Hand-over after the visit to the model-aircraft kit customer

They need a metal-gear digital servo of the 25 g class, for ailerons and helicopter controls. Their plastic-geared servos strip teeth on hard landings. We plan 200,000 a year.

**Fit**
- It drops into their trays from above. The opening is 38 × 16.5 mm, with 22 mm of free depth below the tray. The lead leaves at one end, below the tray.
- Four rubber bushes with 4.3 mm necks hold it, on 42.8 × 7.4 mm. They grip a 2 mm plate and slip in from its ends.
- The output stands 6.3 mm from the middle of that pattern, toward the lead, and rises at most 15 mm above the tray. Overall length is at most 55 mm.
- Their arms have the standard 25-tooth, 5.9 mm socket, 3 mm deep, and an M2.5 screw.
- Mass is at most 30 g.

**Work, at 6 V**
- 0.36 N m at stall. Steadily, a pushrod pull of 1.2 kg on a 10 mm arm (0.12 N m).
- 60° in 0.12 s.
- Pulses of 1 to 2 ms give 90° of travel; wider pulses must give at least 150°.
- Free play at the output is at most 1.5°.
- The supply is anything from 4.8 to 7.4 V.

**Abuse**
- It gets driven into its end stops at full torque.
- Linkages jam, and the pilot may not notice for minutes. The servo must survive.
- People pull it out by the lead: 25 N without harm.
- It sits inside the fuselage, with engine vibration, dust and damp air, but no spray.

The lead has three wires, at least 160 mm long, with the usual receiver plug of 2.54 mm pitch.

The maker is a plastics moulder with a small-gear shop. The finest gear hob there is module 0.3, and there is no reamer or hone for bores under 2 mm.

---

**Four stages in a 38 mm hole**

I start from the output. 60° in 0.12 s is about 83 rpm, at a stall torque of 0.36 N m. The opening is 16.5 mm wide, so with walls, a seat and clearance the motor can be about 12 mm across. A brushed 12 × 12 mm motor gives 2.8 mN m at 0.9 A and 16,000 rpm on 6 V. With a train efficiency of 0.7 I need 0.36 / (0.0028 × 0.7) = 184:1. At 185:1 the motor's speed gives 519°/s, about 510 with the train's drag, or 0.118 s for 60°. On that assumed efficiency the torque fits by under 1%, and the speed leaves 2 ms for starting up.

Can three stages do it? A case that filled the opening would take a wheel about 14 mm across, which is 46 teeth at module 0.3. The motor pinion can have eight teeth, as its shaft is only 1 mm. A pinion that runs on a 1.5 mm pin needs nine: its root is then 2.25 mm, which leaves about 0.36 mm of wall. So three stages reach 46/8 × (46/9)² = 150:1 and 0.32 N m, even with one mesh's friction less. That is short, and it would put the full output load on a nine-tooth pinion. I take four: 8:41, 9:35 and 9:35 at module 0.3, then 13:31 at module 0.4.

Laid out in a row, the four centre distances add up to 29.35 mm. With the motor's radius of 6 and the output wheel's 6.4, that makes 41.75 mm before any wall, too long for the opening. So I fold the train onto three axes. The first and third gears share a pin at x = −2.5, the second gear has its own at −9.1, and the output is at 6.3. The motor stands upright at −9.85, almost under the second gear's pin. That pin therefore can't reach down into the deck. It sits in a moulded tower that bridges the motor pinion, and the second wheel is a hat that turns over the tower. A window in the tower lets the first wheel reach the motor pinion.

The body is 36 × 15.2 mm at its upper seam. The output wheel, 12.8 mm across, has about 0.14 mm to each side wall.

**The last two meshes**

At stall the output wheel's teeth carry 0.36 / 0.0062 = 58 N. One mesh back, 0.165 N m on a 5.25 mm pitch radius gives 31 N. Small teeth make that a matter of flank pressure. In the third mesh, 33 N along the line of action over 2.4 mm of face, with an effective radius of 0.37 mm, gives about 1,170 MPa between steel gears. A brass wheel would still see about 950 MPa and dent. So the third wheel is heat-treated 42CrMo4, and the second and third pinions are case-hardened 16MnCr5. The second mesh sees about 540 MPa, brass on brass, which is near its static limit at stall. The first wheel carries only 2.3 N, so it is aluminium, 0.9 mm thick.

All of these gears are turned and hobbed, and each wheel is pressed on its pinion. The pinions have a profile shift of +0.5, since eight and nine teeth would otherwise be badly undercut; the wheels take −0.5. With no reamer small enough, the pinion bores are sized with a round broach to 1.53 and 1.54 mm.

The shared pin takes 63 N from the last mesh and 31 N from the third, both the same way. About 60 N of it goes into the top cover, and the pin bends to roughly 700 MPa. A soft pin would take a set; a 60 HRC dowel doesn't.

The spline's pitch corresponds to a module of about 0.24, finer than our hob. I therefore make the output wheel, hub and spline as one sintered steel piece with the spline formed in the die. The 31 gear teeth are hobbed afterwards.

**Holding the output shaft**

A 10 mm arm puts 36 N on the spline, 4 mm above the middle of the upper bearing. With 7.75 mm between the bearings, the upper one takes 55 N and the lower 19 N. The last mesh can add 17 and 45 N. Plain nylon bores would carry that, but they would wear, and free play is limited. I use ball bearings: 6 × 10 × 2.5 in the top cover and 4 × 7 × 2 in a skirt under the wheel. The lower one stands on a hollow post, so that the position sensor's shaft can pass up through it.

**Reading the angle and stopping it**

A 9 mm potentiometer sits under the deck on the output axis. Its split, flatted shaft springs into a socket in the output wheel, so that joint has no play. Its own end stops are too weak for 0.36 N m, so the servo needs stops that act first, at ±90°.

A steel pin with a 2.4 mm square head is pressed into the side of the hub and meets two lugs in the top cover. The force is 0.36 / 0.00545 = 66 N on about 2.0 mm², or 33 MPa, which damp glass-filled nylon bears, at a strength of about 100 MPa. The pin's 1.6 mm shank bends to about 360 MPa, so its 23MnB4 must be hardened and tempered; the parts list doesn't say so yet. A round pin would touch along a line and dig in. The head passes at the height of the third wheel, but its half turn lies on the side away from it. The controller stops 5° short of the lugs, which leaves 170°.

**Current, board and lead**

The controller limits the motor to 0.9 A on any supply. After 3 s of stall it drops to 0.3 A, which heats a 6.3 ohm winding with 0.3² × 6.3 = 0.57 W instead of 5.1 W. That is also the current for the steady 0.12 N m.

The board, 17.2 × 13 mm, lies beside the motor just above the bottom cover. A foam pad presses it up against four ledges. All eight wires are soldered to it. The potentiometer's wires are 30 mm long and lie in loops, so the board can hang out of the case during assembly.

The lead passes through a soft grommet whose slot is 0.25 mm narrower than the wires. The case screws squeeze its neck between the bottom cover and two ribs in the middle case, and so the wires inside it.

**Case and assembly**

The case is PA6-GF30 in three mouldings, with 0.5° of draft or more on the outside walls. The middle case is cored from both sides of its deck. The top cover is parted at the underside of the ears, so the open mounting slots need no slides. Four 1.6 × 20 mm screws run from below through the other two and reach 4.8 mm into the top cover, where they cut their own thread.

The first gear slides in sideways under the tower's roof, and then both pins are pressed in while the case is empty. The motor is glued in from below. The potentiometer follows, then the board with its grommet, and the bottom cover. From above come the second gear, the output and, last, the third gear, because its wheel overlaps both of the others. It passes the hub with 0.15 mm. The middle case's rim is 2.4 mm high and the pins enter their sockets by 2.2 mm, so the rim guides the top cover before the pins arrive.

For service, the same four screws free both covers, and the output and the second and third gears lift out. The first gear stays, held by its pressed pin. The motor is glued, so it isn't replaceable. Its wires are short: the board swings out about its edge at the motor but can't be lifted straight away.

**Against the brief**

- Opening 38 × 16.5: met. The body is 36.45 × 15.65 over its bead. The grommet stands out 4.9 at one end, so the servo goes in tilted, lead end first.
- Heights and length: met, with 19.1 below the ears' underside, 13.2 above it, which leaves 1.8 for the bushes' flanges, and 49.2 overall.
- Bush pattern, output position, spline and arm screw: met, with 4.3 mm slots on 42.8 × 7.4 in 2 mm ears, the output at 6.3, 25 teeth on 5.9 and an M2.5 thread. The spline stands 3.3 clear.
- Mass, 30 g: about 25.5 g estimated; to be weighed.
- 0.36 N m and 0.12 s at 6 V: not shown. The sums pass by under 2% on the assumed efficiency and drag, and leave out the start from rest. That has to be worked out with the rotor's inertia, then both tested; a shortfall calls for a stronger motor.
- Steady 0.12 N m: 0.57 W in the winding; temperature to be tested.
- Travel: 90° on normal pulses and 170° on wide ones; met.
- Free play: about 1.1° estimated from tooth thinning and pin clearance; to be measured.
- Supply of 4.8 to 7.4 V: to be tested. Above 6 V the controller has to hold the current; below 6 V the servo is slower and weaker.
- End stops: 33 MPa on the lugs at stall; met for a steady push once the pin is hardened and tempered. Repeated impact, and hard landings on the gear teeth, to be tested.
- Jammed linkage: limited to 0.57 W; to be tested.
- Lead pull, 25 N: about 35 N estimated; to be tested.
- Lead of 160 mm: met, 180 mm with the 2.54 mm plug.
- 200,000 a year: open. It means 1.6 million hobbed gears and 600,000 broached bores; the shop's cycle times have to be set against that.
- Dust, damp and vibration: to be tested. The seams have only locating lips and the shaft hole is open, so this servo isn't waterproof.

The weak spots are the brass second mesh and the steel flanks of the last two, all near their static limits at stall. They stay unsettled, as a hard landing can load them further. We must ask the customer for the shock on the arm; if the flanks can't bear it, the second mesh must be steel and the last two wider.

design.py (build123d, millimetres) builds the pieces and their assembly, and ends with product, the parts list, where each made piece names the folder of its shop programs. Its other words: bodies: what moves as one, the first standing still; joins: how the copies of a body hold; joints: a tree, each at 0 in the pose drawn; stops: copies that meet at the end of a range; couples: gears, screws, belts and cables; cables: drawn only; order: each copy with the way it comes from, and how far; show: about six seconds of the product at work; yearly: how many are made in a year; spec: the ratings, loads, sizes and flows of such a product; turn: leaves its place by turning; drives: what moves each axis; tools: tool points with their payload. Part 1 of 2:

FILE: design.py
"""Metal-gear digital servo of the 25 g class: three-part case, four spur stages, 25-tooth output spline."""

from functools import cache
from math import acos, cos, pi, radians, sin, tan

from build123d import *


# Case
LENGTH, WIDTH, CORNER_R = 36, 15.2, 1  # at the upper seam
LOWER_SEAM, UPPER_SEAM = 1.7, 16.1
DRAFT = 0.5
EDGE_R = 0.25
WALL = 1
RIB, INNER_R = 0.8, 0.3
LIP_W, LIP_H, LIP_PLAY = 0.9, 0.9, 0.05  # locating lips at both seams
RIM_H = 2.4  # the upper lip guides the top cover before the gear pins reach their sockets
BEAD_W, BEAD_H = 0.1, 0.4  # along the middle case's lower edge
CORNER_STEP, CORNER_STEP_L = 0.1, 1.1  # the top cover's corners are set back under the ears
LEAD_IN = 0.3  # at moulded seats and sockets
MIDDLE_H = UPPER_SEAM - LOWER_SEAM
FLARE = MIDDLE_H * tan(radians(DRAFT))  # a side, from the upper seam to the lower

# Mounting ears
EAR_SPAN, EAR_Z, EAR_T = 49.2, 19.1, 2
SLOT_PITCH_X, SLOT_PITCH_Y, SLOT_D, SLOT_THROAT = 42.8, 7.4, 4.3, 2.7

# Top cover
SHOULDER_Z, LEDGE_Z, ROOF_Z = 24.9, 27.9, 28.3
STEP_X, STEP_Z, LEDGE_HALF = -10.3, 26.9, 9.7  # the slope at the motor end finishes in a step
ROOF_W, ROOF_DRAFT = 13.6, 2
ROOF_FOOT, ROOF_TOP = (-16.7, 16.3), (-14.6, 13.6)  # the roof block's ends, at shoulder and at roof height
FRAME_X, FRAME_L, FRAME_W, FRAME_H = -7.55, 8.7, 0.55, 0.5  # rim of the label recess
DIMPLE_D, DIMPLE_DEPTH = 1.8, 0.08  # in the middle of the recess
BOSS_D, BOSS_H, SHAFT_HOLE = 12.4, 0.7, 6.3

# Case screws
SCREW_PITCH_X, SCREW_PITCH_Y = 33, 12.2
SCREW_HEAD_D, SCREW_HEAD_H = 2.5, 0.9
RELIEF_R = 1.55  # corner reliefs round the heads
SCREW_D, SCREW_L, SCREW_LEAD = 1.6, 20, 0.64
SCREW_PILOT, SCREW_CLEAR, PILOT_DEPTH, COLUMN_D = 1.3, 1.8, 7.8, 3.7

# Output spline: the 25T standard for servo arms, 5.9 across, with an M2.5 arm screw
OUTPUT_X = 6.3
SPLINE_TEETH, SPLINE_D, SPLINE_TOP, SPLINE_CHAMFER = 25, 5.9, 32.3, 0.35
SPLINE_ROOT_D, SPLINE_LAND = 5.2, 0.16
ARM_THREAD, ARM_PITCH = 2.5, 0.45
ARM_THREAD_DEPTH, ARM_DRILL, ARM_DRILL_DEPTH = 4.5, 2.05, 6

# Gear train, 185:1
MODULE = {1: 0.3, 2: 0.3, 3: 0.3, 4: 0.4}  # by stage, from the motor; 0.3 is the finest hob
PINION_TEETH = {1: 8, 2: 9, 3: 9, 4: 13}
WHEEL_TEETH = {1: 41, 2: 35, 3: 35, 4: 31}
WHEEL_FACE = {1: 0.9, 2: 1.6, 3: 2.4, 4: 2.8}
WHEEL_Z = {1: 16.35, 2: 17.55, 3: 22.7, 4: 19.6}  # undersides
WHEEL_BORE = {1: 2.5, 2: 2.5, 3: 3}  # reamed
PRESSURE_ANGLE, SHIFT = 20, 0.5  # pinions are shifted out, wheels in
BACKLASH = {1: 0.02, 2: 0.02, 3: 0.01, 4: 0.01}  # off each gear's teeth; with the play on the pins, 1.1 deg at the output
TOPPING = 0.15  # modules off the pinions' tips, which keeps their land
PRESS, PLAY, BREAK = 0.02, 0.05, 0.1  # interference, small clearance, edge break
END_FLOAT, GEAR_GAP = 0.1, 0.3  # axial play against moulded faces, and between gears that overlap
BORE_CHAMFER = 0.15
HAT_D, HAT_BORE, HAT_WEB = 6.4, 5.3, 1.7  # the second wheel covers the tower
HAT_MOUTH, HAT_MOUTH_H = 6.8, 0.55
HAT_H = WHEEL_Z[3] - GEAR_GAP - WHEEL_Z[2]
STACK_TOP = 25.2  # upper ends of the second and third gear
PILOT_H = 0.35  # the first pinion's spigot stands out of its wheel, and centres the gear in the deck until its pin is in
RATIO = {n: WHEEL_TEETH[n] / PINION_TEETH[n] for n in MODULE}
CENTRES = {n: MODULE[n] * (WHEEL_TEETH[n] + PINION_TEETH[n]) / 2 for n in MODULE}
PINION_D = {n: MODULE[n] * (PINION_TEETH[n] + 2 + 2 * (SHIFT - TOPPING)) for n in MODULE}
WHEEL_D = {n: MODULE[n] * (WHEEL_TEETH[n] + 2 - 2 * SHIFT) for n in MODULE}
CENTRE_X = OUTPUT_X - CENTRES[4]
TOWER_X, MOTOR_X = CENTRE_X - CENTRES[2], CENTRE_X - CENTRES[1]
PINION_L = {1: 1.6, 2: 2.1, 3: STACK_TOP - WHEEL_Z[2] - HAT_H, 4: 3.3}  # toothed lengths
SPIGOT_L = {2: WHEEL_FACE[1] + PILOT_H, 3: HAT_WEB, 4: STACK_TOP - WHEEL_Z[3]}

# Gear pins
PIN_D, PIN_TOP, PIN_END_GAP, PIN_CHAMFER = 1.5, 27.5, 0.15, 0.2
# The pinions run in grease, and their bores close a little as the wheels are pressed on, the brass one most
PIN_BORE = {2: 1.54, 3: 1.53, 4: 1.53}  # sized with a round broach, as no reamer or hone is so fine
CENTRE_PIN_L, TOWER_PIN_L = 15, 9
PIN_SEAT, PIN_SOCKET, PIN_BOSS_D = 1.485, 1.5, 3.6  # tight in the deck, a push fit in the cover

# Output bearings, hub and end stops
UPPER_BEARING, UPPER_BEARING_Z = (6, 10, 2.5), 25.4  # MR106: bore, outside, width
LOWER_BEARING, LOWER_BEARING_Z = (4, 7, 2), 17.9  # MR74
JOURNAL_PLAY, SEAT_PRESS, COVER_PRESS = 0.01, 0.01, 0.03  # the inner rings slide on; the outer rings are tight in the gear and in the cover
RING_RELIEF, RING_SHOULDER = 0.2, 0.45  # a shoulder touches one ring only
HUB_D, HUB_TOP, SKIRT_D = 6.5, 28, 8.4
SOCKET_L, SOCKET_W, SOCKET_DEPTH = 2.05, 1.6, 2.4  # drives the potentiometer; its flats lie in line with the stop pin
SOCKET_MOUTH, SOCKET_DRILL_DEPTH = 2.4, 3.1
TRAVEL = 90  # each way from neutral
STOP_D, STOP_L, STOP_HEAD_W, STOP_HEAD_H, STOP_CORNER_R = 1.6, 2.3, 2.4, 2.9, 0.3  # the stop pin stands out of the hub's side; its head is square
STOP_PRESS = 0.01  # light, as hardened sintered steel stretches little
STOP_Z = (WHEEL_Z[4] + WHEEL_FACE[4] + UPPER_BEARING_Z) / 2
STOP_HOLE_DEPTH = HUB_D / 2  # to the axis, where it meets the socket's pilot hole
LUG_GAP, HOUSING_FLAT = 0.25, 6.4

# Middle case
DECK_T = 1.2
DECK_UNDER = UPPER_SEAM - DECK_T
TOWER_D, TOWER_FOOT_D, TOWER_FOOT_Z = 5, 6.4, 18
TOWER_BORE, TOWER_CEILING = 3.5, 17.7  # the motor pinion's room
WHEEL_GAP = 0.2  # round the first wheel's rim
NEST_D, NEST_DEPTH = 2.6, 0.5  # takes the first gear's pilot
POST_D, POST_BORE = 4.5, 2.2  # carries the lower bearing
CRADLE_H, CRADLE_GAP, GLUE_GAP = 5, 6.4, 0.03
POT_WALL_H, POT_PLAY, POT_SCREW_OFFSET = 2.5, 0.05, 1.65
POT_NIP, POT_PILOT_DEPTH = 0.15, 4.4  # the boss is short, so that the screw's flange bears on the potentiometer
LEDGE_W, TONGUE_W = 1, 0.6
ANVIL_PITCH = 2  # two ribs on the end wall back the grommet's neck

# Motor
MOTOR_D, MOTOR_L, MOTOR_NOSE_D, MOTOR_NOSE_H = 12, 12, 4, 0.7
MOTOR_SHAFT_D, MOTOR_SHAFT_L = 1, 2.6
MOTOR_TAG_X, MOTOR_TAG_Y, TAG_L, TAG_W, TAG_T = 3.8, 2.8, 1.3, 1, 0.25
MOTOR_REST_D, MOTOR_REST_Y = 1.4, 4.5

# Potentiometer
POT_W, POT_H, POT_BUSH_D, POT_BUSH_H = 9, 4, 3.2, 1
POT_SHAFT_D, POT_SHAFT_L, POT_FLATS, POT_FLAT_L = 2, 7.4, 1.64, 2.5
POT_SLIT_W, POT_SLIT_L = 0.4, 3.5  # the split end springs against the socket, which leaves no play
POT_TAG_X, POT_TAG_PITCH = 3.2, 2.2
POT_SCREW_L, POT_SCREW_HEAD_D = 4, 4.5
POT_SCREW_X = OUTPUT_X - POT_W / 2 - POT_SCREW_OFFSET
LEDGE_XS = [OUTPUT_X + side * (POT_W / 2 + POT_PLAY + RIB / 2) for side in (-1, 1)]

# Board and its pad
BOARD_X, BOARD_Z, BOARD_L, BOARD_W, BOARD_T = 5.3, 4, 17.2, 13, 0.8
BOARD_CORNER_R, BOARD_NOTCH_R = 0.8, 0.7
TONGUE_X = sum(LEDGE_XS) / 2  # tongues and notches lie midway between the ledges
WIRE_HOLE = 0.7
LEAD_PADS = [(4, y) for y in (-2.2, 0, 2.2)]  # minus, plus, signal
MOTOR_PADS = [(4, y) for y in (-4.5, 4.5)]
POT_PADS = [(-7.3, y * POT_TAG_PITCH) for y in (-1, 0, 1)]  # 3.3 V, wiper, minus
PAD_L, PAD_W, PAD_T, PAD_X, PAD_SQUEEZE = 6, 5.6, 1.5, 4.6, 0.5
PAD_Z = BOARD_Z + PAD_SQUEEZE - PAD_T

# Grommet and lead
GROMMET_Z, FLANGE_W, FLANGE_H, FLANGE_T = 3.2, 6.4, 3.4, 1.2
SLEEVE_L, SLEEVE_ROOT, SLEEVE_TIP, GROMMET_R = 3.7, (5.6, 2.9), (5, 2.4), 0.4
NECK_L, NECK_W, NECK_H, NECK_SQUEEZE = 3, 4.8, 2.9, 0.15  # the case screws clamp the neck, and with it the lead
INNER_FLANGE_T, INNER_FLANGE_H = 0.8, 4
LEAD_GRIP = 0.25  # the slot is so much narrower than the wires
GROMMET_X = LENGTH / 2 + FLARE
SLEEVE_END, GROMMET_END = GROMMET_X + FLANGE_T + SLEEVE_L, GROMMET_X - NECK_L - PLAY - INNER_FLANGE_T
JAW_Z = [GROMMET_Z + side * (NECK_H / 2 - NECK_SQUEEZE) for side in (-1, 1)]  # the bottom cover's saddle, the middle case's anvil
LEAD_D, LEAD_L, DROOP_L = 1.1, 180, 9
LEAD_SAG = 0.7  # slack between the grommet and the solder joints
MOTOR_WIRE_D, POT_WIRE_D = 0.8, 0.5
LOOP_X, LOOP_Z, LOOP_L, LOOP_R, LOOP_SHIFT = 5.2, 7.1, 3, 1.6, 0.7  # service loop in each potentiometer wire
TURN_R, COIL_STRAIGHT, COIL_RADII = 5, 24, (10.5, 8.5, 5.6)  # the lead turns to the front and lies in a flat coil round its plug

# Plug: JR-type receiver plug, three sockets at 2.54 for 0.64 square pins
PLUG_L, PLUG_W, PLUG_H, PLUG_PITCH, PLUG_PIN = 14, 7.9, 2.6, 2.54, 0.64
CONTACT_L, CONTACT_W, CONTACT_BACK = 10, 1.6, 3
COIL_X = SLEEVE_END + DROOP_L + TURN_R
COIL_Y = DROOP_L + pi * (TURN_R / 2 + sum(COIL_RADII)) + COIL_STRAIGHT * (len(COIL_RADII) - 1) - TURN_R - LEAD_L
PLUG_X = COIL_X + sum(2 * r * (-1) ** n for n, r in enumerate(COIL_RADII))

STANDING = (Align.CENTER, Align.CENTER, Align.MIN)
HANGING = (Align.CENTER, Align.CENTER, Align.MAX)
OVER, UP, DOWN = (180, 0, 0), [0, 0, 1], [0, 0, -1]


def level(z):
    return Plane.XY.offset(z)


def screw_places():
    return GridLocations(SCREW_PITCH_X, SCREW_PITCH_Y, 2, 2)


def turned(profile):
    """A solid of revolution about z through (diameter, z) points."""
    with BuildPart() as blank:
        with BuildSketch(Plane.XZ):
            Polygon(*[(d / 2, z) for d, z in profile], align=None)
        revolve(axis=Axis.Z)
    return blank.part


def socket(d, depth, lead_in=LEAD_IN):
    """The room of a blind seat that opens downward at z = 0, with its lead-in."""
    return turned([(0, 0), (d + 2 * lead_in, 0), (d, lead_in), (d, depth), (0, depth)])


def drilled(d, depth):
    """The room of a drilled hole that opens downward at z = 0, with the drill's point."""
    return turned([(0, 0), (d, 0), (d, depth), (0, depth + d / 2 / tan(radians(59)))])


def tooth_gaps(stage, count, shift, tip_d, z0, z1):
    """The involute gaps that a hob cuts between z0 and z1; a tooth stands on +x."""
    module, alpha = MODULE[stage], radians(PRESSURE_ANGLE)
    pitch_r = module * count / 2
    base_r, root_r, tip_r = pitch_r * cos(alpha), pitch_r - (1.25 - shift) * module, tip_d / 2
    tooth = module * (pi / 2 + 2 * shift * tan(alpha)) - BACKLASH[stage]
    involute = lambda a: tan(a) - a
    half_gap = lambda r: pi / count - tooth / (2 * pitch_r) - involute(alpha) + involute(acos(min(base_r / r, 1)))
    flank = lambda r, side: (r * cos(half_gap(r)), side * r * sin(half_gap(r)))
    foot_r, clear_r = max(base_r, root_r + 0.35 * module), tip_r + module / 20
    radii = [foot_r + (clear_r - foot_r) * (k / 4) ** 1.5 for k in range(5)]
    foot_x, foot_y = flank(foot_r, 1)
    rounded_root = [(foot_x - (foot_x - root_r) * cos(radians(a)) ** 0.8, foot_y * sin(radians(a))) for a in (-60, -30, 0, 30, 60)]
    with BuildPart() as gap:
        with BuildSketch(level(z0)):
            with BuildLine():
                for side in (-1, 1):
                    Spline(*[flank(r, side) for r in radii])
                    Line(flank(clear_r, side), (tip_r + module, 0))
                Spline(flank(foot_r, -1), *rounded_root, flank(foot_r, 1))
            make_face()
        extrude(amount=z1 - z0)
    return [place * gap.part for place in PolarLocations(0, count, 180 / count).local_locations]


def cover_outside():
    with BuildPart() as shoulders:
        with BuildSketch(level(EAR_Z)):
            RectangleRounded(LENGTH, WIDTH, CORNER_R)
        extrude(amount=ROOF_Z - EAR_Z, taper=DRAFT)
        with BuildSketch(Plane.XZ):
            Polygon((-LENGTH / 2, EAR_Z), (LENGTH / 2, EAR_Z), (LENGTH / 2, SHOULDER_Z), (LEDGE_HALF, LEDGE_Z),
                    (-LEDGE_HALF, LEDGE_Z), (STEP_X, STEP_Z), (-LENGTH / 2, SHOULDER_Z), align=None)
            fillet(vertices().filter_by_position(Axis.Y, STEP_Z - EDGE_R, ROOF_Z), 2 * EDGE_R)
        extrude(amount=WIDTH, both=True, mode=Mode.INTERSECT)
        crown = [e for e in shoulders.edges() if e.bounding_box().min.Z > SHOULDER_Z - EDGE_R]
        rim = [e for e in crown if abs(e.center().Y) > WIDTH / 2 - CORNER_R or abs(e.center().X) > LENGTH / 2 - CORNER_R]
        fillet(rim, EDGE_R)

    with BuildPart() as roof:
        with BuildSketch(level(SHOULDER_Z)):
            Rectangle(LENGTH, ROOF_W)
        extrude(amount=ROOF_Z + FRAME_H - SHOULDER_Z, taper=ROOF_DRAFT)
        with BuildSketch(Plane.XZ):
            Polygon((ROOF_FOOT[0], SHOULDER_Z), (ROOF_FOOT[1], SHOULDER_Z), (ROOF_TOP[1], ROOF_Z), (ROOF_TOP[0], ROOF_Z), align=None)
            with Locations((FRAME_X, ROOF_Z)):
                Trapezoid(FRAME_L, FRAME_H, 80, align=(Align.CENTER, Align.MIN))
        extrude(amount=WIDTH, both=True, mode=Mode.INTERSECT)
        fillet([e for e in roof.edges() if e.center().Z > SHOULDER_Z + EDGE_R], EDGE_R / 2)
        with BuildSketch(level(ROOF_Z + FRAME_H)):  # label recess
            with Locations((FRAME_X, 0)):
                RectangleRounded(FRAME_L - 2 * FRAME_W, ROOF_W - 2 * FRAME_W - EDGE_R, EDGE_R)
        extrude(amount=-FRAME_H, taper=10, mode=Mode.SUBTRACT)
        dimple_r = DIMPLE_D**2 / (8 * DIMPLE_DEPTH)
        with BuildSketch(Plane.XZ):  # its dimple
            with Locations((FRAME_X, ROOF_Z - DIMPLE_DEPTH + dimple_r)):
                Circle(dimple_r)
            with Locations((FRAME_X, ROOF_Z)):
                Rectangle(DIMPLE_D, FRAME_H, align=(Align.MIN, Align.CENTER), mode=Mode.INTERSECT)
        revolve(axis=Axis((FRAME_X, 0, 0), (0, 0, 1)), mode=Mode.SUBTRACT)
        with Locations((OUTPUT_X, 0, ROOF_Z)):
            Cylinder(BOSS_D / 2, BOSS_H, align=STANDING)
        fillet(roof.edges().group_by(Axis.Z)[-1], EDGE_R)

    with BuildPart() as ears:
        with BuildSketch(level(EAR_Z)):
            RectangleRounded(EAR_SPAN, WIDTH, EDGE_R)
        extrude(amount=EAR_T, taper=DRAFT)
        with BuildSketch(level(EAR_Z)):
            with GridLocations(SLOT_PITCH_X, SLOT_PITCH_Y, 2, 2):
                Circle(SLOT_D / 2)
            with GridLocations(EAR_SPAN, SLOT_PITCH_Y, 2, 2):
                Rectangle(EAR_SPAN - SLOT_PITCH_X, SLOT_THROAT)
        extrude(amount=EAR_T, mode=Mode.SUBTRACT)
        fillet(ears.edges().group_by(Axis.Z)[-1], EDGE_R / 2)
    return shoulders.part, roof.part, ears.part


def cover_room():
    """The gear room under the top cover."""
    outside = UPPER_BEARING[1]
    lug_z = WHEEL_Z[4] + WHEEL_FACE[4] + LUG_GAP
    with BuildPart() as room:
        with BuildSketch(level(UPPER_SEAM)):
            Rectangle(LENGTH - 2 * WALL, WIDTH - 2 * WALL)
        extrude(amount=ROOF_Z - UPPER_SEAM, taper=DRAFT)
        with BuildSketch(Plane.XZ):
            Polygon((-LENGTH / 2, UPPER_SEAM), (LENGTH / 2, UPPER_SEAM), (LENGTH / 2, SHOULDER_Z - WALL), (LEDGE_HALF - WALL, LEDGE_Z - WALL),
                    (WALL - LEDGE_HALF, LEDGE_Z - WALL), (STEP_X + WALL / 2, STEP_Z - WALL), (-LENGTH / 2, SHOULDER_Z - WALL), align=None)
            fillet(vertices().filter_by_position(Axis.Y, SHOULDER_Z, ROOF_Z), 2 * INNER_R)
        extrude(amount=WIDTH, both=True, mode=Mode.INTERSECT)
        fillet([e for e in room.edges() if e.center().Z > EAR_Z + EAR_T and abs(e.center().Y) > WALL], INNER_R)
        with BuildSketch(Plane.XZ):
            Polygon((ROOF_FOOT[0] + WALL / 2, SHOULDER_Z - WALL), (ROOF_FOOT[1] - WALL / 2, SHOULDER_Z - WALL),
                    (ROOF_TOP[1] - WALL / 2, ROOF_Z - WALL), (ROOF_TOP[0] + WALL / 2, ROOF_Z - WALL), align=None)
            fillet(vertices().group_by(Axis.Y)[-1], 2 * INNER_R)
        extrude(amount=ROOF_W / 2 - WALL, both=True)

        with BuildSketch(level(UPPER_SEAM)):  # screw bosses
            with screw_places():
                Circle(COLUMN_D / 2)
        extrude(amount=ROOF_Z - UPPER_SEAM, taper=-DRAFT, mode=Mode.SUBTRACT)
        with BuildSketch(level(STACK_TOP + END_FLOAT)):  # pin bosses
            with Locations((TOWER_X, 0), (CENTRE_X, 0)):
                Circle(PIN_BOSS_D / 2)
        extrude(amount=ROOF_Z - STACK_TOP, mode=Mode.SUBTRACT)
        with BuildSketch(level(STACK_TOP + RIB)):  # their ribs
            with Locations((TOWER_X, 0), (CENTRE_X, 0)):
                Rectangle(RIB, WIDTH)
            with Locations((TOWER_X, 0)):
                Rectangle(OUTPUT_X - TOWER_X, RIB, align=(Align.MIN, Align.CENTER))
        extrude(amount=ROOF_Z - STACK_TOP, mode=Mode.SUBTRACT)
        with BuildSketch(level(UPPER_BEARING_Z)):  # bearing housing, tied to both side walls
            with Locations((OUTPUT_X, 0)):
                Circle(outside / 2 + WALL)
                Rectangle(HOUSING_FLAT, WIDTH)
        extrude(amount=ROOF_Z - UPPER_BEARING_Z, mode=Mode.SUBTRACT)
        with BuildSketch(level(lug_z)):  # stop lugs, on which the flats of the stop pin's head bear
            with Locations((OUTPUT_X - HOUSING_FLAT / 2, 0)):
                Rectangle(HOUSING_FLAT / 2, WIDTH, align=(Align.MIN, Align.CENTER))
            with Locations((OUTPUT_X, 0)):
                Circle(outside / 2 + PLAY, mode=Mode.SUBTRACT)
                with PolarLocations(WIDTH / 2, 2, -TRAVEL, 2 * TRAVEL, endpoint=True):
                    Rectangle(WIDTH, STOP_HEAD_W, mode=Mode.SUBTRACT)
        extrude(amount=UPPER_BEARING_Z - lug_z, mode=Mode.SUBTRACT)
    return room.part


@cache
def make_top_cover():
    _, outside, width = UPPER_BEARING
    skin, room = cover_outside(), cover_room()
    seat, relief = outside - COVER_PRESS, outside - 2 * RING_SHOULDER
    bearing_seat = turned([(0, 0), (outside + 2 * PLAY, 0), (seat, LEAD_IN), (seat, width), (relief, width), (relief, width + RING_RELIEF), (0, width + RING_RELIEF)])
    pin_socket = socket(PIN_SOCKET, PIN_TOP + PIN_END_GAP - STACK_TOP - END_FLOAT, PIN_CHAMFER)
    pilot = socket(SCREW_PILOT, PILOT_DEPTH, LEAD_IN / 2)
    with BuildPart() as cover:
        with BuildSketch(level(EAR_Z)):  # skirt below the ears
            RectangleRounded(LENGTH, WIDTH - 2 * CORNER_STEP, CORNER_R)
        extrude(amount=UPPER_SEAM - EAR_Z, taper=DRAFT)
        with BuildSketch(level(EAR_Z)):  # its flanks, flush with the middle case
            Rectangle(LENGTH - 2 * CORNER_STEP_L, WIDTH)
        extrude(amount=UPPER_SEAM - EAR_Z, taper=DRAFT)
        add(skin)
        add(room, mode=Mode.SUBTRACT)
        with Locations((OUTPUT_X, 0, UPPER_BEARING_Z)):
            add(bearing_seat, mode=Mode.SUBTRACT)
            Cylinder(SHAFT_HOLE / 2, SPLINE_TOP - UPPER_BEARING_Z, align=STANDING, mode=Mode.SUBTRACT)
        with Locations((TOWER_X, 0, STACK_TOP + END_FLOAT), (CENTRE_X, 0, STACK_TOP + END_FLOAT)):
            add(pin_socket, mode=Mode.SUBTRACT)
        with Locations((0, 0, UPPER_SEAM)), screw_places():
            add(pilot, mode=Mode.SUBTRACT)
    return cover.part


def case_room():
    """The room under the deck for motor, potentiometer and board."""
    seat_r, board_top = MOTOR_D / 2 + GLUE_GAP, BOARD_Z + BOARD_T
    inner_half = WIDTH / 2 - WALL + FLARE
    with BuildPart() as cradles:  # arcs round the motor, tied to the side walls
        with BuildSketch(level(DECK_UNDER - CRADLE_H)):
            Circle(seat_r + RIB)
            Rectangle(CRADLE_GAP + 2 * RIB, 2 * WIDTH)
        extrude(amount=CRADLE_H, taper=-DRAFT)
        with BuildSketch(level(DECK_UNDER - CRADLE_H)):
            Rectangle(CRADLE_GAP, 3 * WIDTH)
            Rectangle(WIDTH, CRADLE_GAP, align=(Align.MAX, Align.CENTER))  # open toward the end wall
        extrude(amount=CRADLE_H, taper=DRAFT, mode=Mode.SUBTRACT)
        with BuildSketch(level(DECK_UNDER)):  # boss round the centre pin's seat
            with Locations((CENTRES[1], 0)):
                Circle(PIN_BOSS_D / 2)
        extrude(amount=PIN_TOP - CENTRE_PIN_L - WALL - DECK_UNDER, taper=DRAFT)
        with Locations((0, 0, DECK_UNDER - CRADLE_H)):
            add(turned([(0, 0), (2 * seat_r + LEAD_IN, 0), (2 * (seat_r + CRADLE_H * tan(radians(DRAFT))), LEAD_IN), (2 * seat_r, CRADLE_H), (0, CRADLE_H)]), mode=Mode.SUBTRACT)

    with BuildPart() as room:
        with BuildSketch(level(LOWER_SEAM)):
            Rectangle(LENGTH - 2 * WALL + 2 * FLARE, 2 * inner_half)
        extrude(amount=DECK_UNDER - LOWER_SEAM, taper=DRAFT)
        with BuildSketch(level(LOWER_SEAM)):  # screw columns
            with screw_places():
                Circle(COLUMN_D / 2)
        extrude(amount=MIDDLE_H, taper=-DRAFT, mode=Mode.SUBTRACT)
        fillet([e for e in room.edges() if e.center().Z > LOWER_SEAM + BREAK], INNER_R)
        with Locations((MOTOR_X, 0, 0)):
            add(cradles.part, mode=Mode.SUBTRACT)
        with BuildSketch(level(board_top)):  # ledges for the board
            with Locations(*[(x, side * inner_half) for x in LEDGE_XS for side in (-1, 1)]):
                Rectangle(RIB, 2 * LEDGE_W)
        extrude(amount=UPPER_SEAM - board_top, taper=-DRAFT, mode=Mode.SUBTRACT)
        with BuildSketch(level(BOARD_Z - BOARD_T)):  # tongues in the board's notches
            with Locations((TONGUE_X, -inner_half), (TONGUE_X, inner_half)):
                Rectangle(RIB, 2 * TONGUE_W)
        extrude(amount=UPPER_SEAM - BOARD_Z, taper=-DRAFT, mode=Mode.SUBTRACT)
        with BuildSketch(level(JAW_Z[1])):  # anvil over the grommet's neck
            with Locations((GROMMET_X - NECK_L, 0)), GridLocations(0, ANVIL_PITCH, 1, 2):
                Rectangle(NECK_L, RIB, align=(Align.MIN, Align.CENTER))
        extrude(amount=UPPER_SEAM - JAW_Z[1], taper=-DRAFT, mode=Mode.SUBTRACT)
        with BuildSketch(level(DECK_UNDER - POT_WALL_H)):  # cross walls that key the potentiometer
            with Locations(*[(x, 0) for x in LEDGE_XS]):
                Rectangle(RIB, WIDTH)
        extrude(amount=POT_WALL_H, taper=-DRAFT, mode=Mode.SUBTRACT)
        with BuildSketch(level(DECK_UNDER)):  # its screw boss
            with Locations((POT_SCREW_X, 0)):
                Circle(POT_SCREW_OFFSET - POT_PLAY)
        extrude(amount=POT_NIP - POT_H, taper=DRAFT, mode=Mode.SUBTRACT)
    return room.part


def tower_window():
    """The opening through deck and tower by which the first wheel reaches the motor pinion."""
    edge = CENTRE_X - WHEEL_D[1] / 2 - WHEEL_GAP
    with BuildPart() as window:
        with BuildSketch(level(DECK_UNDER)):
            with Locations((edge, 0)):
                Rectangle(TOWER_X + TOWER_FOOT_D / 2 + WHEEL_GAP - edge, TOWER_FOOT_D + 2 * WHEEL_GAP, align=(Align.MIN, Align.CENTER))
        extrude(amount=TOWER_CEILING - DECK_UNDER, taper=1)
    return window.part


def grommet_notch():
    with BuildPart() as notch:
        with BuildSketch(Plane.YZ.offset(LENGTH / 2)):
            with Locations((0, LOWER_SEAM)):
                Trapezoid(NECK_W, JAW_Z[1] - LOWER_SEAM, 89, align=(Align.CENTER, Align.MIN))
        extrude(amount=2 * WALL, both=True)
    return notch.part


@cache
def make_middle_case():
    bore, _, width = LOWER_BEARING
    journal = bore - JOURNAL_PLAY
    tower_top, post_top = WHEEL_Z[2] + HAT_H - HAT_WEB - END_FLOAT, LOWER_BEARING_Z + width - BREAK
    thrust_z, shoulder_z = WHEEL_Z[1] - END_FLOAT, LOWER_BEARING_Z - END_FLOAT
    lean = lambda h: 2 * h * tan(radians(DRAFT))
    room, window, notch = case_room(), tower_window(), grommet_notch()
    tower = turned([(0, UPPER_SEAM), (TOWER_FOOT_D + lean(TOWER_FOOT_Z - UPPER_SEAM), UPPER_SEAM), (TOWER_FOOT_D, TOWER_FOOT_Z),
                    (TOWER_D, TOWER_FOOT_Z + (TOWER_FOOT_D - TOWER_D) / 2), (TOWER_D - lean(tower_top - TOWER_FOOT_Z), tower_top), (0, tower_top)])
    post = turned([(0, UPPER_SEAM), (POST_D + BREAK, UPPER_SEAM), (POST_D, shoulder_z), (journal, shoulder_z), (journal, post_top - LEAD_IN), (journal - LEAD_IN, post_top), (0, post_top)])
    post_hole = turned([(0, DECK_UNDER), (POT_BUSH_D + 2 * LEAD_IN, DECK_UNDER), (POT_BUSH_D + POT_PLAY, DECK_UNDER + LEAD_IN),
                        (POT_BUSH_D + POT_PLAY, DECK_UNDER + POT_BUSH_H + BREAK), (POST_BORE + 2 * BREAK, UPPER_SEAM + LEAD_IN), (POST_BORE, post_top), (0, post_top)])
    pinion_room = turned([(0, DECK_UNDER), (MOTOR_NOSE_D + 2 * LEAD_IN, DECK_UNDER), (MOTOR_NOSE_D + GLUE_GAP, DECK_UNDER + LEAD_IN),
                          (MOTOR_NOSE_D + GLUE_GAP, DECK_UNDER + MOTOR_NOSE_H), (TOWER_BORE + BREAK, UPPER_SEAM), (TOWER_BORE, TOWER_CEILING), (0, TOWER_CEILING)])
    passage = turned([(0, LOWER_SEAM), (SCREW_CLEAR + lean(MIDDLE_H), LOWER_SEAM), (SCREW_CLEAR, UPPER_SEAM), (0, UPPER_SEAM)])
    nest = socket(NEST_D, NEST_DEPTH, BORE_CHAMFER)
    centre_seat = socket(PIN_SEAT, thrust_z - NEST_DEPTH - PIN_TOP + CENTRE_PIN_L, BORE_CHAMFER)
    tower_seat = socket(PIN_SEAT, tower_top - PIN_TOP + TOWER_PIN_L, BORE_CHAMFER)
    pot_pilot = socket(SCREW_PILOT, POT_PILOT_DEPTH, LEAD_IN / 2)
    with BuildPart() as case:
        with BuildSketch(level(LOWER_SEAM)):
            RectangleRounded(LENGTH + 2 * FLARE, WIDTH + 2 * FLARE, CORNER_R + FLARE)
        extrude(amount=MIDDLE_H, taper=DRAFT)
        chamfer(case.edges().group_by(Axis.Z)[-1], BREAK)  # upper seam
        with BuildSketch(level(LOWER_SEAM)):  # bead, which stops at the grommet
            RectangleRounded(LENGTH + 2 * (FLARE + BEAD_W), WIDTH + 2 * (FLARE + BEAD_W), CORNER_R + FLARE + BEAD_W)
            with Locations((LENGTH / 2, 0)):
                Rectangle(WALL, FLANGE_W + 2 * BREAK, mode=Mode.SUBTRACT)
        extrude(amount=BEAD_H, taper=3)
        add(room, mode=Mode.SUBTRACT)

        with BuildSketch(level(UPPER_SEAM)):  # rim that locates the top cover, open where the first wheel slides in
            Rectangle(LENGTH - 2 * (WALL + LIP_PLAY), WIDTH - 2 * (WALL + LIP_PLAY))
            Rectangle(LENGTH - 2 * (WALL + LIP_PLAY + LIP_W), WIDTH - 2 * (WALL + LIP_PLAY + LIP_W), mode=Mode.SUBTRACT)
            with screw_places():
                Rectangle(COLUMN_D + LEAD_IN, COLUMN_D + LEAD_IN, mode=Mode.SUBTRACT)
            with Locations((CENTRE_X, 0)):
                Rectangle(WHEEL_D[1] + 2 * WHEEL_GAP, WIDTH, mode=Mode.SUBTRACT)
        extrude(amount=RIM_H, taper=1)
        with Locations((TOWER_X, 0, 0)):  # tower over the motor pinion
            add(tower)
        with Locations((CENTRE_X, 0, UPPER_SEAM)):  # thrust face of the first gear
            Cylinder(NEST_D / 2 + RIB, thrust_z - UPPER_SEAM, align=STANDING)
        with BuildSketch(level(shoulder_z - LEAD_IN)):  # ribs of the bearing post
            with Locations((OUTPUT_X, 0)):
                Rectangle(RIB, WIDTH - 2 * WALL - LIP_W)
        extrude(amount=UPPER_SEAM - shoulder_z + LEAD_IN, taper=-1)
        with Locations((OUTPUT_X, 0, 0)):
            add(post)
            add(post_hole, mode=Mode.SUBTRACT)

        add(window, mode=Mode.SUBTRACT)
        with Locations((MOTOR_X, 0, 0)):
            add(pinion_room, mode=Mode.SUBTRACT)
        with Locations(Location((CENTRE_X, 0, thrust_z), OVER)):
            add(nest, mode=Mode.SUBTRACT)
        with Locations(Location((CENTRE_X, 0, thrust_z - NEST_DEPTH), OVER)):
            add(centre_seat, mode=Mode.SUBTRACT)
        with Locations(Location((TOWER_X, 0, tower_top), OVER)):
            add(tower_seat, mode=Mode.SUBTRACT)
        with Locations((POT_SCREW_X, 0, DECK_UNDER - POT_H + POT_NIP)):
            add(pot_pilot, mode=Mode.SUBTRACT)
        with screw_places():
            add(passage, mode=Mode.SUBTRACT)
        add(notch, mode=Mode.SUBTRACT)
    return case.part


@cache
def make_bottom_cover():
    length, width = LENGTH + 2 * FLARE, WIDTH + 2 * FLARE
    lip_in = WALL + LIP_PLAY + LIP_W
    corners = GridLocations(SCREW_PITCH_X + 2 * RELIEF_R, SCREW_PITCH_Y + 2 * RELIEF_R, 2, 2)
    with BuildPart() as hollow:
        with BuildSketch(level(WALL)):
            Rectangle(length - 2 * lip_in, width - 2 * lip_in)
            with corners:
                RectangleRounded(4 * RELIEF_R + 2 * RIB, 4 * RELIEF_R + 2 * RIB, RELIEF_R + RIB, mode=Mode.SUBTRACT)
            fillet(vertices(), 2 * INNER_R)
        extrude(amount=LOWER_SEAM - WALL)
        fillet(hollow.edges().group_by(Axis.Z)[0], INNER_R)

    with BuildPart() as cover:
        with BuildSketch(level(LOWER_SEAM)):
            RectangleRounded(length, width, CORNER_R + FLARE)
        extrude(amount=-LOWER_SEAM, taper=2)
        chamfer(cover.edges().group_by(Axis.Z)[-1], BREAK)  # lower seam
        with BuildSketch():  # reliefs for the screw heads
            with corners:
                RectangleRounded(4 * RELIEF_R, 4 * RELIEF_R, RELIEF_R)
        extrude(amount=SCREW_HEAD_H, mode=Mode.SUBTRACT)
        fillet(cover.edges().group_by(Axis.Z)[0], EDGE_R / 2)
        add(hollow.part, mode=Mode.SUBTRACT)
        with BuildSketch(level(LOWER_SEAM)):  # lip that locates it in the middle case
            Rectangle(length - 2 * (WALL + LIP_PLAY), width - 2 * (WALL + LIP_PLAY))
            Rectangle(length - 2 * lip_in, width - 2 * lip_in, mode=Mode.SUBTRACT)
            with screw_places():
                Rectangle(COLUMN_D + LEAD_IN, COLUMN_D + LEAD_IN, mode=Mode.SUBTRACT)
            with Locations((length / 2, 0)):
                Rectangle(4 * WALL, SCREW_PITCH_Y, mode=Mode.SUBTRACT)
        extrude(amount=LIP_H, taper=3)
        with BuildSketch(level(WALL)):  # saddle that clamps the grommet's neck
            with Locations((GROMMET_X - NECK_L, 0)):
                Rectangle(NECK_L - 2 * BREAK, NECK_W - 2 * BREAK, align=(Align.MIN, Align.CENTER))
        extrude(amount=JAW_Z[0] - WALL)
        with BuildSketch(level(WALL)):  # its cheeks, which also hold the inner flange
            with Locations((GROMMET_X - NECK_L, 0)), GridLocations(0, NECK_W + WALL - 2 * BREAK, 1, 2):
                Rectangle(NECK_L - WALL - BREAK, WALL + 2 * BREAK, align=(Align.MIN, Align.CENTER))
        extrude(amount=JAW_Z[1] - WALL, taper=2)
        with BuildSketch(level(WALL)):  # rests under the motor
            with Locations((MOTOR_X, -MOTOR_REST_Y), (MOTOR_X, MOTOR_REST_Y)):
                Circle(MOTOR_REST_D / 2)
        extrude(amount=DECK_UNDER - MOTOR_L - END_FLOAT - WALL, taper=2)
        with BuildSketch(level(WALL)):  # ribs under the foam pad
            with Locations((PAD_X, 0)), GridLocations(0, (PAD_W - RIB) / 2, 1, 3):
                Rectangle(PAD_L, RIB)
        extrude(amount=PAD_Z - WALL, taper=1)
        with Locations((0, 0, LOWER_SEAM)), screw_places():
            Hole(SCREW_CLEAR / 2)
    return cover.part


def lead_way(length):
    """The slot in which the grommet grips the three wires, along x both ways from its origin."""
    with BuildPart() as way:
        with BuildSketch(Plane.YZ):
            SlotOverall(3 * LEAD_D - LEAD_GRIP, LEAD_D - LEAD_GRIP)
        extrude(amount=length, both=True)
    return way.part


@cache
def make_grommet():
    way = lead_way(2 * SLEEVE_L)
    with BuildPart() as collar:
        with BuildSketch(Plane.YZ):
            RectangleRounded(FLANGE_W, FLANGE_H, GROMMET_R)
        extrude(amount=FLANGE_T)
        ends = collar.edges().group_by(Axis.X)
        fillet(ends[0] + ends[-1], 2 * BREAK)

    with BuildPart() as grommet:
        with BuildSketch(Plane.YZ.offset(FLANGE_T)):
            RectangleRounded(*SLEEVE_ROOT, GROMMET_R)
        with BuildSketch(Plane.YZ.offset(FLANGE_T + SLEEVE_L)):
            RectangleRounded(*SLEEVE_TIP, GROMMET_R)
        loft()
        add(collar.part)
        with BuildSketch(Plane.YZ):  # neck and inner flange
            RectangleRounded(NECK_W, NECK_H, EDGE_R)
        extrude(amount=-NECK_L - PLAY)
        with BuildSketch(Plane.YZ.offset(-NECK_L - PLAY)):
            RectangleRounded(FLANGE_W, INNER_FLANGE_H, GROMMET_R)
        extrude(amount=-INNER_FLANGE_T)
        add(way, mode=Mode.SUBTRACT)
    return grommet.part


def pinion_profile(stage):
    """Outside of a pinion's blank as (diameter, z): the teeth lie below z = 0, the spigot above."""
    tip, low = PINION_D[stage], -PINION_L[stage]
    free_end = [(tip - 2 * BREAK, low), (tip, low + BREAK)]
    if stage not in SPIGOT_L:
        return [*free_end, (tip, -BREAK), (tip - 2 * BREAK, 0)]
    spigot, end = WHEEL_BORE[stage - 1] + PRESS, SPIGOT_L[stage]
    return [*free_end, (tip, 0), (spigot, 0), (spigot, end - BREAK), (spigot - BREAK, end)]


def pinion_hobbed_to(stage):
    """Where the teeth end: they run on as serrations through a spigot that is larger than their root."""
    root = MODULE[stage] * (PINION_TEETH[stage] - 2.5 + 2 * SHIFT)
    return SPIGOT_L[stage] if stage in SPIGOT_L and WHEEL_BORE[stage - 1] > root else 0


def pinion(stage, bore):
    outside = pinion_profile(stage)
    low, end = outside[0][1], outside[-1][1]
    blank = turned([(bore, low + BREAK), (bore + 2 * BREAK, low), *outside, (bore + 2 * BREAK, end), (bore, end - BREAK)])
    gaps = tooth_gaps(stage, PINION_TEETH[stage], SHIFT, PINION_D[stage], low, pinion_hobbed_to(stage))
    with BuildPart() as gear:
        add(blank)
        add(gaps, mode=Mode.SUBTRACT)
    return gear.part


def wheel(stage, profile):
    blank = turned(profile)
    gaps = tooth_gaps(stage, WHEEL_TEETH[stage], -SHIFT, WHEEL_D[stage], 0, WHEEL_FACE[stage])
    with BuildPart() as gear:
        add(blank)
        add(gaps, mode=Mode.SUBTRACT)
    return gear.part


def flat_wheel(stage):
    bore, tip, face = WHEEL_BORE[stage], WHEEL_D[stage], WHEEL_FACE[stage]
    return wheel(stage, [(bore, 0), (tip, 0), (tip, face), (bore + 2 * BORE_CHAMFER, face), (bore, face - BORE_CHAMFER)])


def make_motor_pinion():
    return pinion(1, MOTOR_SHAFT_D)


def make_first_pinion():
    return pinion(2, PIN_BORE[2])


def make_second_pinion():
    return pinion(3, PIN_BORE[3])


def make_third_pinion():
    return pinion(4, PIN_BORE[4])


def make_first_wheel():
    return flat_wheel(1)


def hat_hollow():
    """The second wheel's room for the tower as (diameter, z), from its mouth."""
    return [(HAT_MOUTH, 0), (HAT_MOUTH, HAT_MOUTH_H), (HAT_BORE, HAT_MOUTH_H + (HAT_MOUTH - HAT_BORE) / 2), (HAT_BORE, HAT_H - HAT_WEB)]


def make_second_wheel():
    bore, tip, face = WHEEL_BORE[2], WHEEL_D[2], WHEEL_FACE[2]
    return wheel(2, [(tip, 0), (tip, face), (HAT_D, face), (HAT_D, HAT_H - BORE_CHAMFER), (HAT_D - 2 * BORE_CHAMFER, HAT_H),
                     (bore + 2 * BORE_CHAMFER, HAT_H), (bore, HAT_H - BORE_CHAMFER), (bore, HAT_H - HAT_WEB), *hat_hollow()[::-1]])


def make_third_wheel():
    return flat_wheel(3)


def output_wheel_profiles():
    """The output wheel's spline end, top side, skirt and bearing recess as (diameter, z), each from its open end."""
    tip, face, journal, seat = WHEEL_D[4], WHEEL_FACE[4], UPPER_BEARING[0] - JOURNAL_PLAY, LOWER_BEARING[1] - SEAT_PRESS
    top, foot, shoulder, skirt = (z - WHEEL_Z[4] for z in (SPLINE_TOP, HUB_TOP, UPPER_BEARING_Z, LOWER_BEARING_Z))
    floor, relief = skirt + LOWER_BEARING[2], LOWER_BEARING[1] - 2 * RING_SHOULDER
    over_spline = SPLINE_D + PLAY / 2
    spline_end = [(over_spline - 2 * SPLINE_CHAMFER, top), (over_spline, top - SPLINE_CHAMFER)]
    top_side = [(over_spline, foot), (journal, foot - LEAD_IN), (journal, shoulder), (HUB_D, shoulder), (HUB_D, face), (tip, face), (tip, 0)]
    under_side = [(SKIRT_D - 2 * BREAK, skirt), (SKIRT_D, skirt + BREAK), (SKIRT_D, 0), (tip, 0)]
    recess = [(seat + 2 * BORE_CHAMFER, skirt), (seat, skirt + LEAD_IN), (seat, floor), (relief, floor), (relief, floor + RING_RELIEF)]
    return spline_end, top_side, under_side, recess


def spline_outline():
    """The corners of the 25T spline's section."""
    pitch, points = 2 * pi / SPLINE_TEETH, []
    tip, root = SPLINE_LAND / SPLINE_D, pitch / 2 - SPLINE_LAND / SPLINE_ROOT_D
    for k in range(SPLINE_TEETH):
        for d, a in ((SPLINE_ROOT_D, -root), (SPLINE_D, -tip), (SPLINE_D, tip), (SPLINE_ROOT_D, root)):
            points.append((d / 2 * cos(k * pitch + a), d / 2 * sin(k * pitch + a)))
    return points


def make_output_wheel():
    """Gear, journal and spline in one piece."""
    spline_end, top_side, under_side, recess = output_wheel_profiles()
    top, foot, floor = spline_end[0][1], top_side[0][1], recess[-1][1]
    toothed = wheel(4, [(0, foot), *top_side, *under_side[-2::-1], *recess, (0, floor)])
    envelope = turned([(0, top), *spline_end, top_side[0], (0, foot)])
    tap_hole, thread = drilled(ARM_DRILL, ARM_DRILL_DEPTH), socket(ARM_THREAD, ARM_THREAD_DEPTH, BREAK)
    pilot, mouth = drilled(SOCKET_W, SOCKET_DRILL_DEPTH), socket(SOCKET_W, SOCKET_DEPTH / 2, (SOCKET_MOUTH - SOCKET_W) / 2)
    stop_hole = drilled(STOP_D, STOP_HOLE_DEPTH)
    with BuildPart() as gear:
        with BuildSketch(level(foot)):
            Polygon(*spline_outline(), align=None)
        extrude(amount=top - foot)
        add(envelope, mode=Mode.INTERSECT)
        add(toothed)
        with Locations(Location((0, 0, top), OVER)):  # thread for the arm's screw
            add([tap_hole, thread], mode=Mode.SUBTRACT)
        with Locations((0, 0, floor)):  # socket for the potentiometer's flats
            add([pilot, mouth], mode=Mode.SUBTRACT)
            Box(SOCKET_L, SOCKET_W, SOCKET_DEPTH, align=STANDING, mode=Mode.SUBTRACT)
        with Locations(Location((HUB_D / 2, 0, STOP_Z - WHEEL_Z[4]), (0, -90, 0))):
            add(stop_hole, mode=Mode.SUBTRACT)
    return gear.part


def make_stop_pin():
    shank = STOP_D + STOP_PRESS  # straight knurl with crests of 1.68, drawn at its mean diameter
    with BuildPart() as pin:
        with BuildSketch():
            RectangleRounded(STOP_HEAD_W, STOP_HEAD_W, STOP_CORNER_R)
        extrude(amount=STOP_HEAD_H)
        Cylinder(shank / 2, STOP_L, align=HANGING)
        fillet(pin.edges().group_by(Axis.Z)[-1], BORE_CHAMFER)
        chamfer(pin.edges().group_by(Axis.Z)[0], BORE_CHAMFER)
    return pin.part


def make_control_board():
    with BuildPart() as board:
        with BuildSketch():
            RectangleRounded(BOARD_L, BOARD_W, BOARD_CORNER_R)
            with Locations(*[(TONGUE_X - BOARD_X, side * BOARD_W / 2) for side in (-1, 1)]):
                Circle(BOARD_NOTCH_R, mode=Mode.SUBTRACT)
            with Locations(*LEAD_PADS, *MOTOR_PADS, *POT_PADS):
                Circle(WIRE_HOLE / 2, mode=Mode.SUBTRACT)
        extrude(amount=BOARD_T)
    return board.part


def make_foam_pad():
    with BuildPart() as pad:  # drawn free; the board squeezes it by a third
        with BuildSketch():
            RectangleRounded(PAD_L, PAD_W, CORNER_R)
        extrude(amount=PAD_T)
    return pad.part


def make_motor_can():
    with BuildPart() as can:
        Cylinder(MOTOR_D / 2, MOTOR_L, align=HANGING)
        fillet(can.edges().group_by(Axis.Z)[-1], 0.5)
        Cylinder(MOTOR_NOSE_D / 2, MOTOR_NOSE_H, align=STANDING)
        chamfer(can.edges().group_by(Axis.Z)[-1], 0.2)
        with Locations((0, 0, -MOTOR_L)):
            Cylinder(MOTOR_NOSE_D / 2, MOTOR_NOSE_H, align=HANGING)  # rear bearing
            with Locations((MOTOR_TAG_X, -MOTOR_TAG_Y), (MOTOR_TAG_X, MOTOR_TAG_Y)):
                Box(TAG_T, TAG_W, TAG_L, align=HANGING)
        with Locations((0, 0, MOTOR_NOSE_H)):
            Hole(MOTOR_SHAFT_D / 2 + 0.02, MOTOR_L + MOTOR_NOSE_H + PLAY)
    return can.part


def make_motor_shaft():
    with BuildPart() as shaft:
        with Locations((0, 0, -MOTOR_L)):
            Cylinder(MOTOR_SHAFT_D / 2, MOTOR_L + MOTOR_SHAFT_L, align=STANDING)
        with Locations((0, 0, MOTOR_SHAFT_L)):  # straight knurl with crests of 1.08, drawn at its mean diameter
            Cylinder((MOTOR_SHAFT_D + PRESS) / 2, PINION_L[1], align=HANGING)
        ends = shaft.edges().group_by(Axis.Z)
        chamfer(ends[0] + ends[-1], BREAK)
    return shaft.part


def make_potentiometer_body():
    with BuildPart() as body:
        with BuildSketch():
            RectangleRounded(POT_W, POT_W, 0.6)
        extrude(amount=-POT_H)
        Cylinder(POT_BUSH_D / 2, POT_BUSH_H, align=STANDING)
        chamfer(body.edges().group_by(Axis.Z)[-1], 0.2)
        with Locations((POT_TAG_X, 0, -POT_H)), GridLocations(0, POT_TAG_PITCH, 1, 3):
            Box(TAG_T, TAG_W, TAG_L, align=HANGING)
        with Locations((0, 0, POT_BUSH_H)):
            Hole(POT_SHAFT_D / 2 + 0.02, POT_H + PLAY)
    return body.part


def make_potentiometer_shaft():
    with BuildPart() as shaft:
        with Locations((0, 0, POT_BUSH_H - POT_H)):
            Cylinder(POT_SHAFT_D / 2, POT_SHAFT_L + POT_H - POT_BUSH_H, align=STANDING)
        chamfer(shaft.edges().group_by(Axis.Z)[-1], LEAD_IN)
        with Locations((0, 0, POT_SHAFT_L)), GridLocations(0, POT_FLATS + POT_SHAFT_D, 1, 2):
            Box(POT_SHAFT_D, POT_SHAFT_D, POT_FLAT_L, align=HANGING, mode=Mode.SUBTRACT)
        with Locations((0, 0, POT_SHAFT_L)):
            Box(2 * POT_SHAFT_D, POT_SLIT_W, POT_SLIT_L, align=HANGING, mode=Mode.SUBTRACT)
    return shaft.part


def bearing_ring(sizes, outer):
    """One ring of an open ball bearing; the balls are one with the outer ring and the cage is left out"""
    bore, outside, width = sizes
    pitch_r, ball_r = (bore + outside) / 4, (outside - bore) * 0.14
    low, high = (pitch_r + 0.65 * ball_r, outside / 2) if outer else (bore / 2, pitch_r - 0.65 * ball_r)
    with BuildPart() as ring:
        with BuildSketch(Plane.XZ):
            with Locations(((low + high) / 2, width / 2)):
                Rectangle(high - low, width)
            chamfer(vertices().group_by(Axis.X)[-1 if outer else 0], BREAK)
            with Locations((pitch_r, width / 2)):
                Circle(ball_r + (-0.03 if outer else 0.02), mode=Mode.SUBTRACT)
        revolve(axis=Axis.Z)
        if outer:
            with Locations((0, 0, width / 2)), PolarLocations(pitch_r, 10, 18):
                Sphere(ball_r, rotation=(0, 90, 0))
    return ring.part


def make_upper_bearing_outer():
    return bearing_ring(UPPER_BEARING, True)


def make_upper_bearing_inner():
    return bearing_ring(UPPER_BEARING, False)


def make_lower_bearing_outer():
    return bearing_ring(LOWER_BEARING, True)


def make_lower_bearing_inner():
    return bearing_ring(LOWER_BEARING, False)

def dowel(length):
    with BuildPart() as pin:
        Cylinder(PIN_D / 2, length, align=HANGING)
        chamfer(pin.edges().filter_by(GeomType.CIRCLE), PIN_CHAMFER)
    return pin.part


def make_centre_pin():
    return dowel(CENTRE_PIN_L)


def make_tower_pin():
    return dowel(TOWER_PIN_L)


def tapping_screw(length, flange_d=None):
    """A pan-head screw for plastics with a PH0 recess; the head bears on z = 0."""
    with BuildPart() as screw:
        Cylinder(SCREW_HEAD_D / 2, SCREW_HEAD_H, align=STANDING)
        fillet(screw.edges().group_by(Axis.Z)[-1], 0.6)
        if flange_d:
            Cylinder(flange_d / 2, 0.35, align=STANDING)
        Cylinder(SCREW_D / 2, length, align=HANGING)
        chamfer(screw.edges().group_by(Axis.Z)[0], LEAD_IN)
        for plane in (Plane.XZ, Plane.YZ):
            with BuildSketch(plane):
                Polygon((-0.3, 0.15), (0.3, 0.15), (0.8, SCREW_HEAD_H), (-0.8, SCREW_HEAD_H), align=None)
            extrude(amount=0.18, both=True, mode=Mode.SUBTRACT)
    return screw.part


def make_case_screw():
    return tapping_screw(SCREW_L)


def make_potentiometer_screw():
    return tapping_screw(POT_SCREW_L, POT_SCREW_HEAD_D)


def make_plug_housing():
    with BuildPart() as plug:
        with BuildSketch(Plane.YZ):
            Rectangle(PLUG_W, PLUG_H)
            chamfer(vertices().group_by(Axis.Y)[-1], 0.6)  # these keep it from going in reversed
            with GridLocations(PLUG_PITCH, 0, 3, 1):
                Rectangle(PLUG_PIN + LEAD_IN, PLUG_PIN + LEAD_IN, mode=Mode.SUBTRACT)
        extrude(amount=PLUG_L)
        with GridLocations(0, PLUG_PITCH, 1, 3):
            Box(CONTACT_BACK + CONTACT_L, CONTACT_W, CONTACT_W, align=(Align.MIN, Align.CENTER, Align.CENTER), mode=Mode.SUBTRACT)
            with Locations((PLUG_L / 2, 0, 0)):  # latch windows
                Box(3, CONTACT_W - 2 * BREAK, PLUG_H, align=STANDING, mode=Mode.SUBTRACT)
    return plug.part


def make_plug_contact():
    with BuildPart() as contact:
        Box(CONTACT_L, CONTACT_W, CONTACT_W, align=(Align.MIN, Align.CENTER, Align.CENTER))
        with Locations((CONTACT_L, 0, 0)):
            Box(CONTACT_L * 0.6, PLUG_PIN, PLUG_PIN, align=(Align.MAX, Align.CENTER, Align.CENTER), mode=Mode.SUBTRACT)
    return contact.part


def lead_wire(k):
    """The way of one wire of the lead, from its pad through the grommet to its contact; k is -1, 0 or 1."""
    y, floor, (pad_x, pad_y) = k * LEAD_D, LEAD_D / 2, LEAD_PADS[k + 1]
    pad_x += BOARD_X
    way = [([pad_x, pad_y, BOARD_Z - LEAD_D / 2], [1, 0, -1]), ([(pad_x + GROMMET_END) / 2, (pad_y + y) / 2, GROMMET_Z - LEAD_SAG], [4, -k, 0]),
           ([GROMMET_END, y, GROMMET_Z], [1, 0, 0]), ([SLEEVE_END + LEAD_D, y, GROMMET_Z], [1, 0, 0]),
           ([SLEEVE_END + DROOP_L, y, floor], [1, 0, 0]), ([COIL_X + y, -TURN_R, floor], [0, -1, 0])]
    x = COIL_X
    for n, r in enumerate(COIL_RADII):
        side, start = (-1) ** n, COIL_Y + n % 2 * COIL_STRAIGHT
        way += [([x + side * y, start, floor], [0, -side, 0]), ([x + side * r, start - side * (r - y), floor], [side, 0, 0])]
        x += 2 * side * r
        if n < len(COIL_RADII) - 1:
            way.append(([x - side * y, start, floor], [0, side, 0]))
    way += [([PLUG_X - k * PLUG_PITCH, COIL_Y + depth, PLUG_H / 2], [0, 1, 0]) for depth in (0, CONTACT_BACK)]
    return [["case", point, heading] for point, heading in way]


def motor_wire(k):
    """From a motor tag, past the foam pad, to the board's underside; k is 0 or 1."""
    (pad_x, pad_y), side = MOTOR_PADS[k], 2 * k - 1
    tag = [MOTOR_X + MOTOR_TAG_X + TAG_T / 2, side * MOTOR_TAG_Y, DECK_UNDER - MOTOR_L - TAG_L / 2]
    return [["case", tag, [1, 0, 0]], ["case", [PAD_X - PAD_L / 2, pad_y, tag[2]], [1, 0, 0]], ["case", [BOARD_X + pad_x, pad_y, BOARD_Z - MOTOR_WIRE_D / 2], [2, 0, 1]]]


def pot_wire(k):
    """From a tag, once round a loop, to the board's upper side: 30 mm, so that the board can hang out of the case."""
    pad_x, y = POT_PADS[k]
    start, end, half = OUTPUT_X + POT_TAG_X, BOARD_X + pad_x, LOOP_L / 2
    way = [([start, y, DECK_UNDER - POT_H - TAG_L], DOWN), ([LOOP_X + half, y, LOOP_Z], [-1, 0, 0]), ([LOOP_X - half, y, LOOP_Z], [-1, 0, 0])]
    for quarter, (x, rise, heading) in enumerate([(-half - LOOP_R, 1, UP), (-half, 2, [1, 0, 0]), (half, 2, [1, 0, 0]), (half + LOOP_R, 1, DOWN), (half, 0, [-1, 0, 0])], 1):
        way.append(([LOOP_X + x, y + LOOP_SHIFT * min(quarter / 3, 1), LOOP_Z + rise * LOOP_R], heading))
    way += [([end + LOOP_Z - BOARD_Z - BOARD_T, y + LOOP_SHIFT, LOOP_Z], [-1, 0, 0]), ([end, y, BOARD_Z + BOARD_T], DOWN)]
    return [["case", point, heading] for point, heading in way]
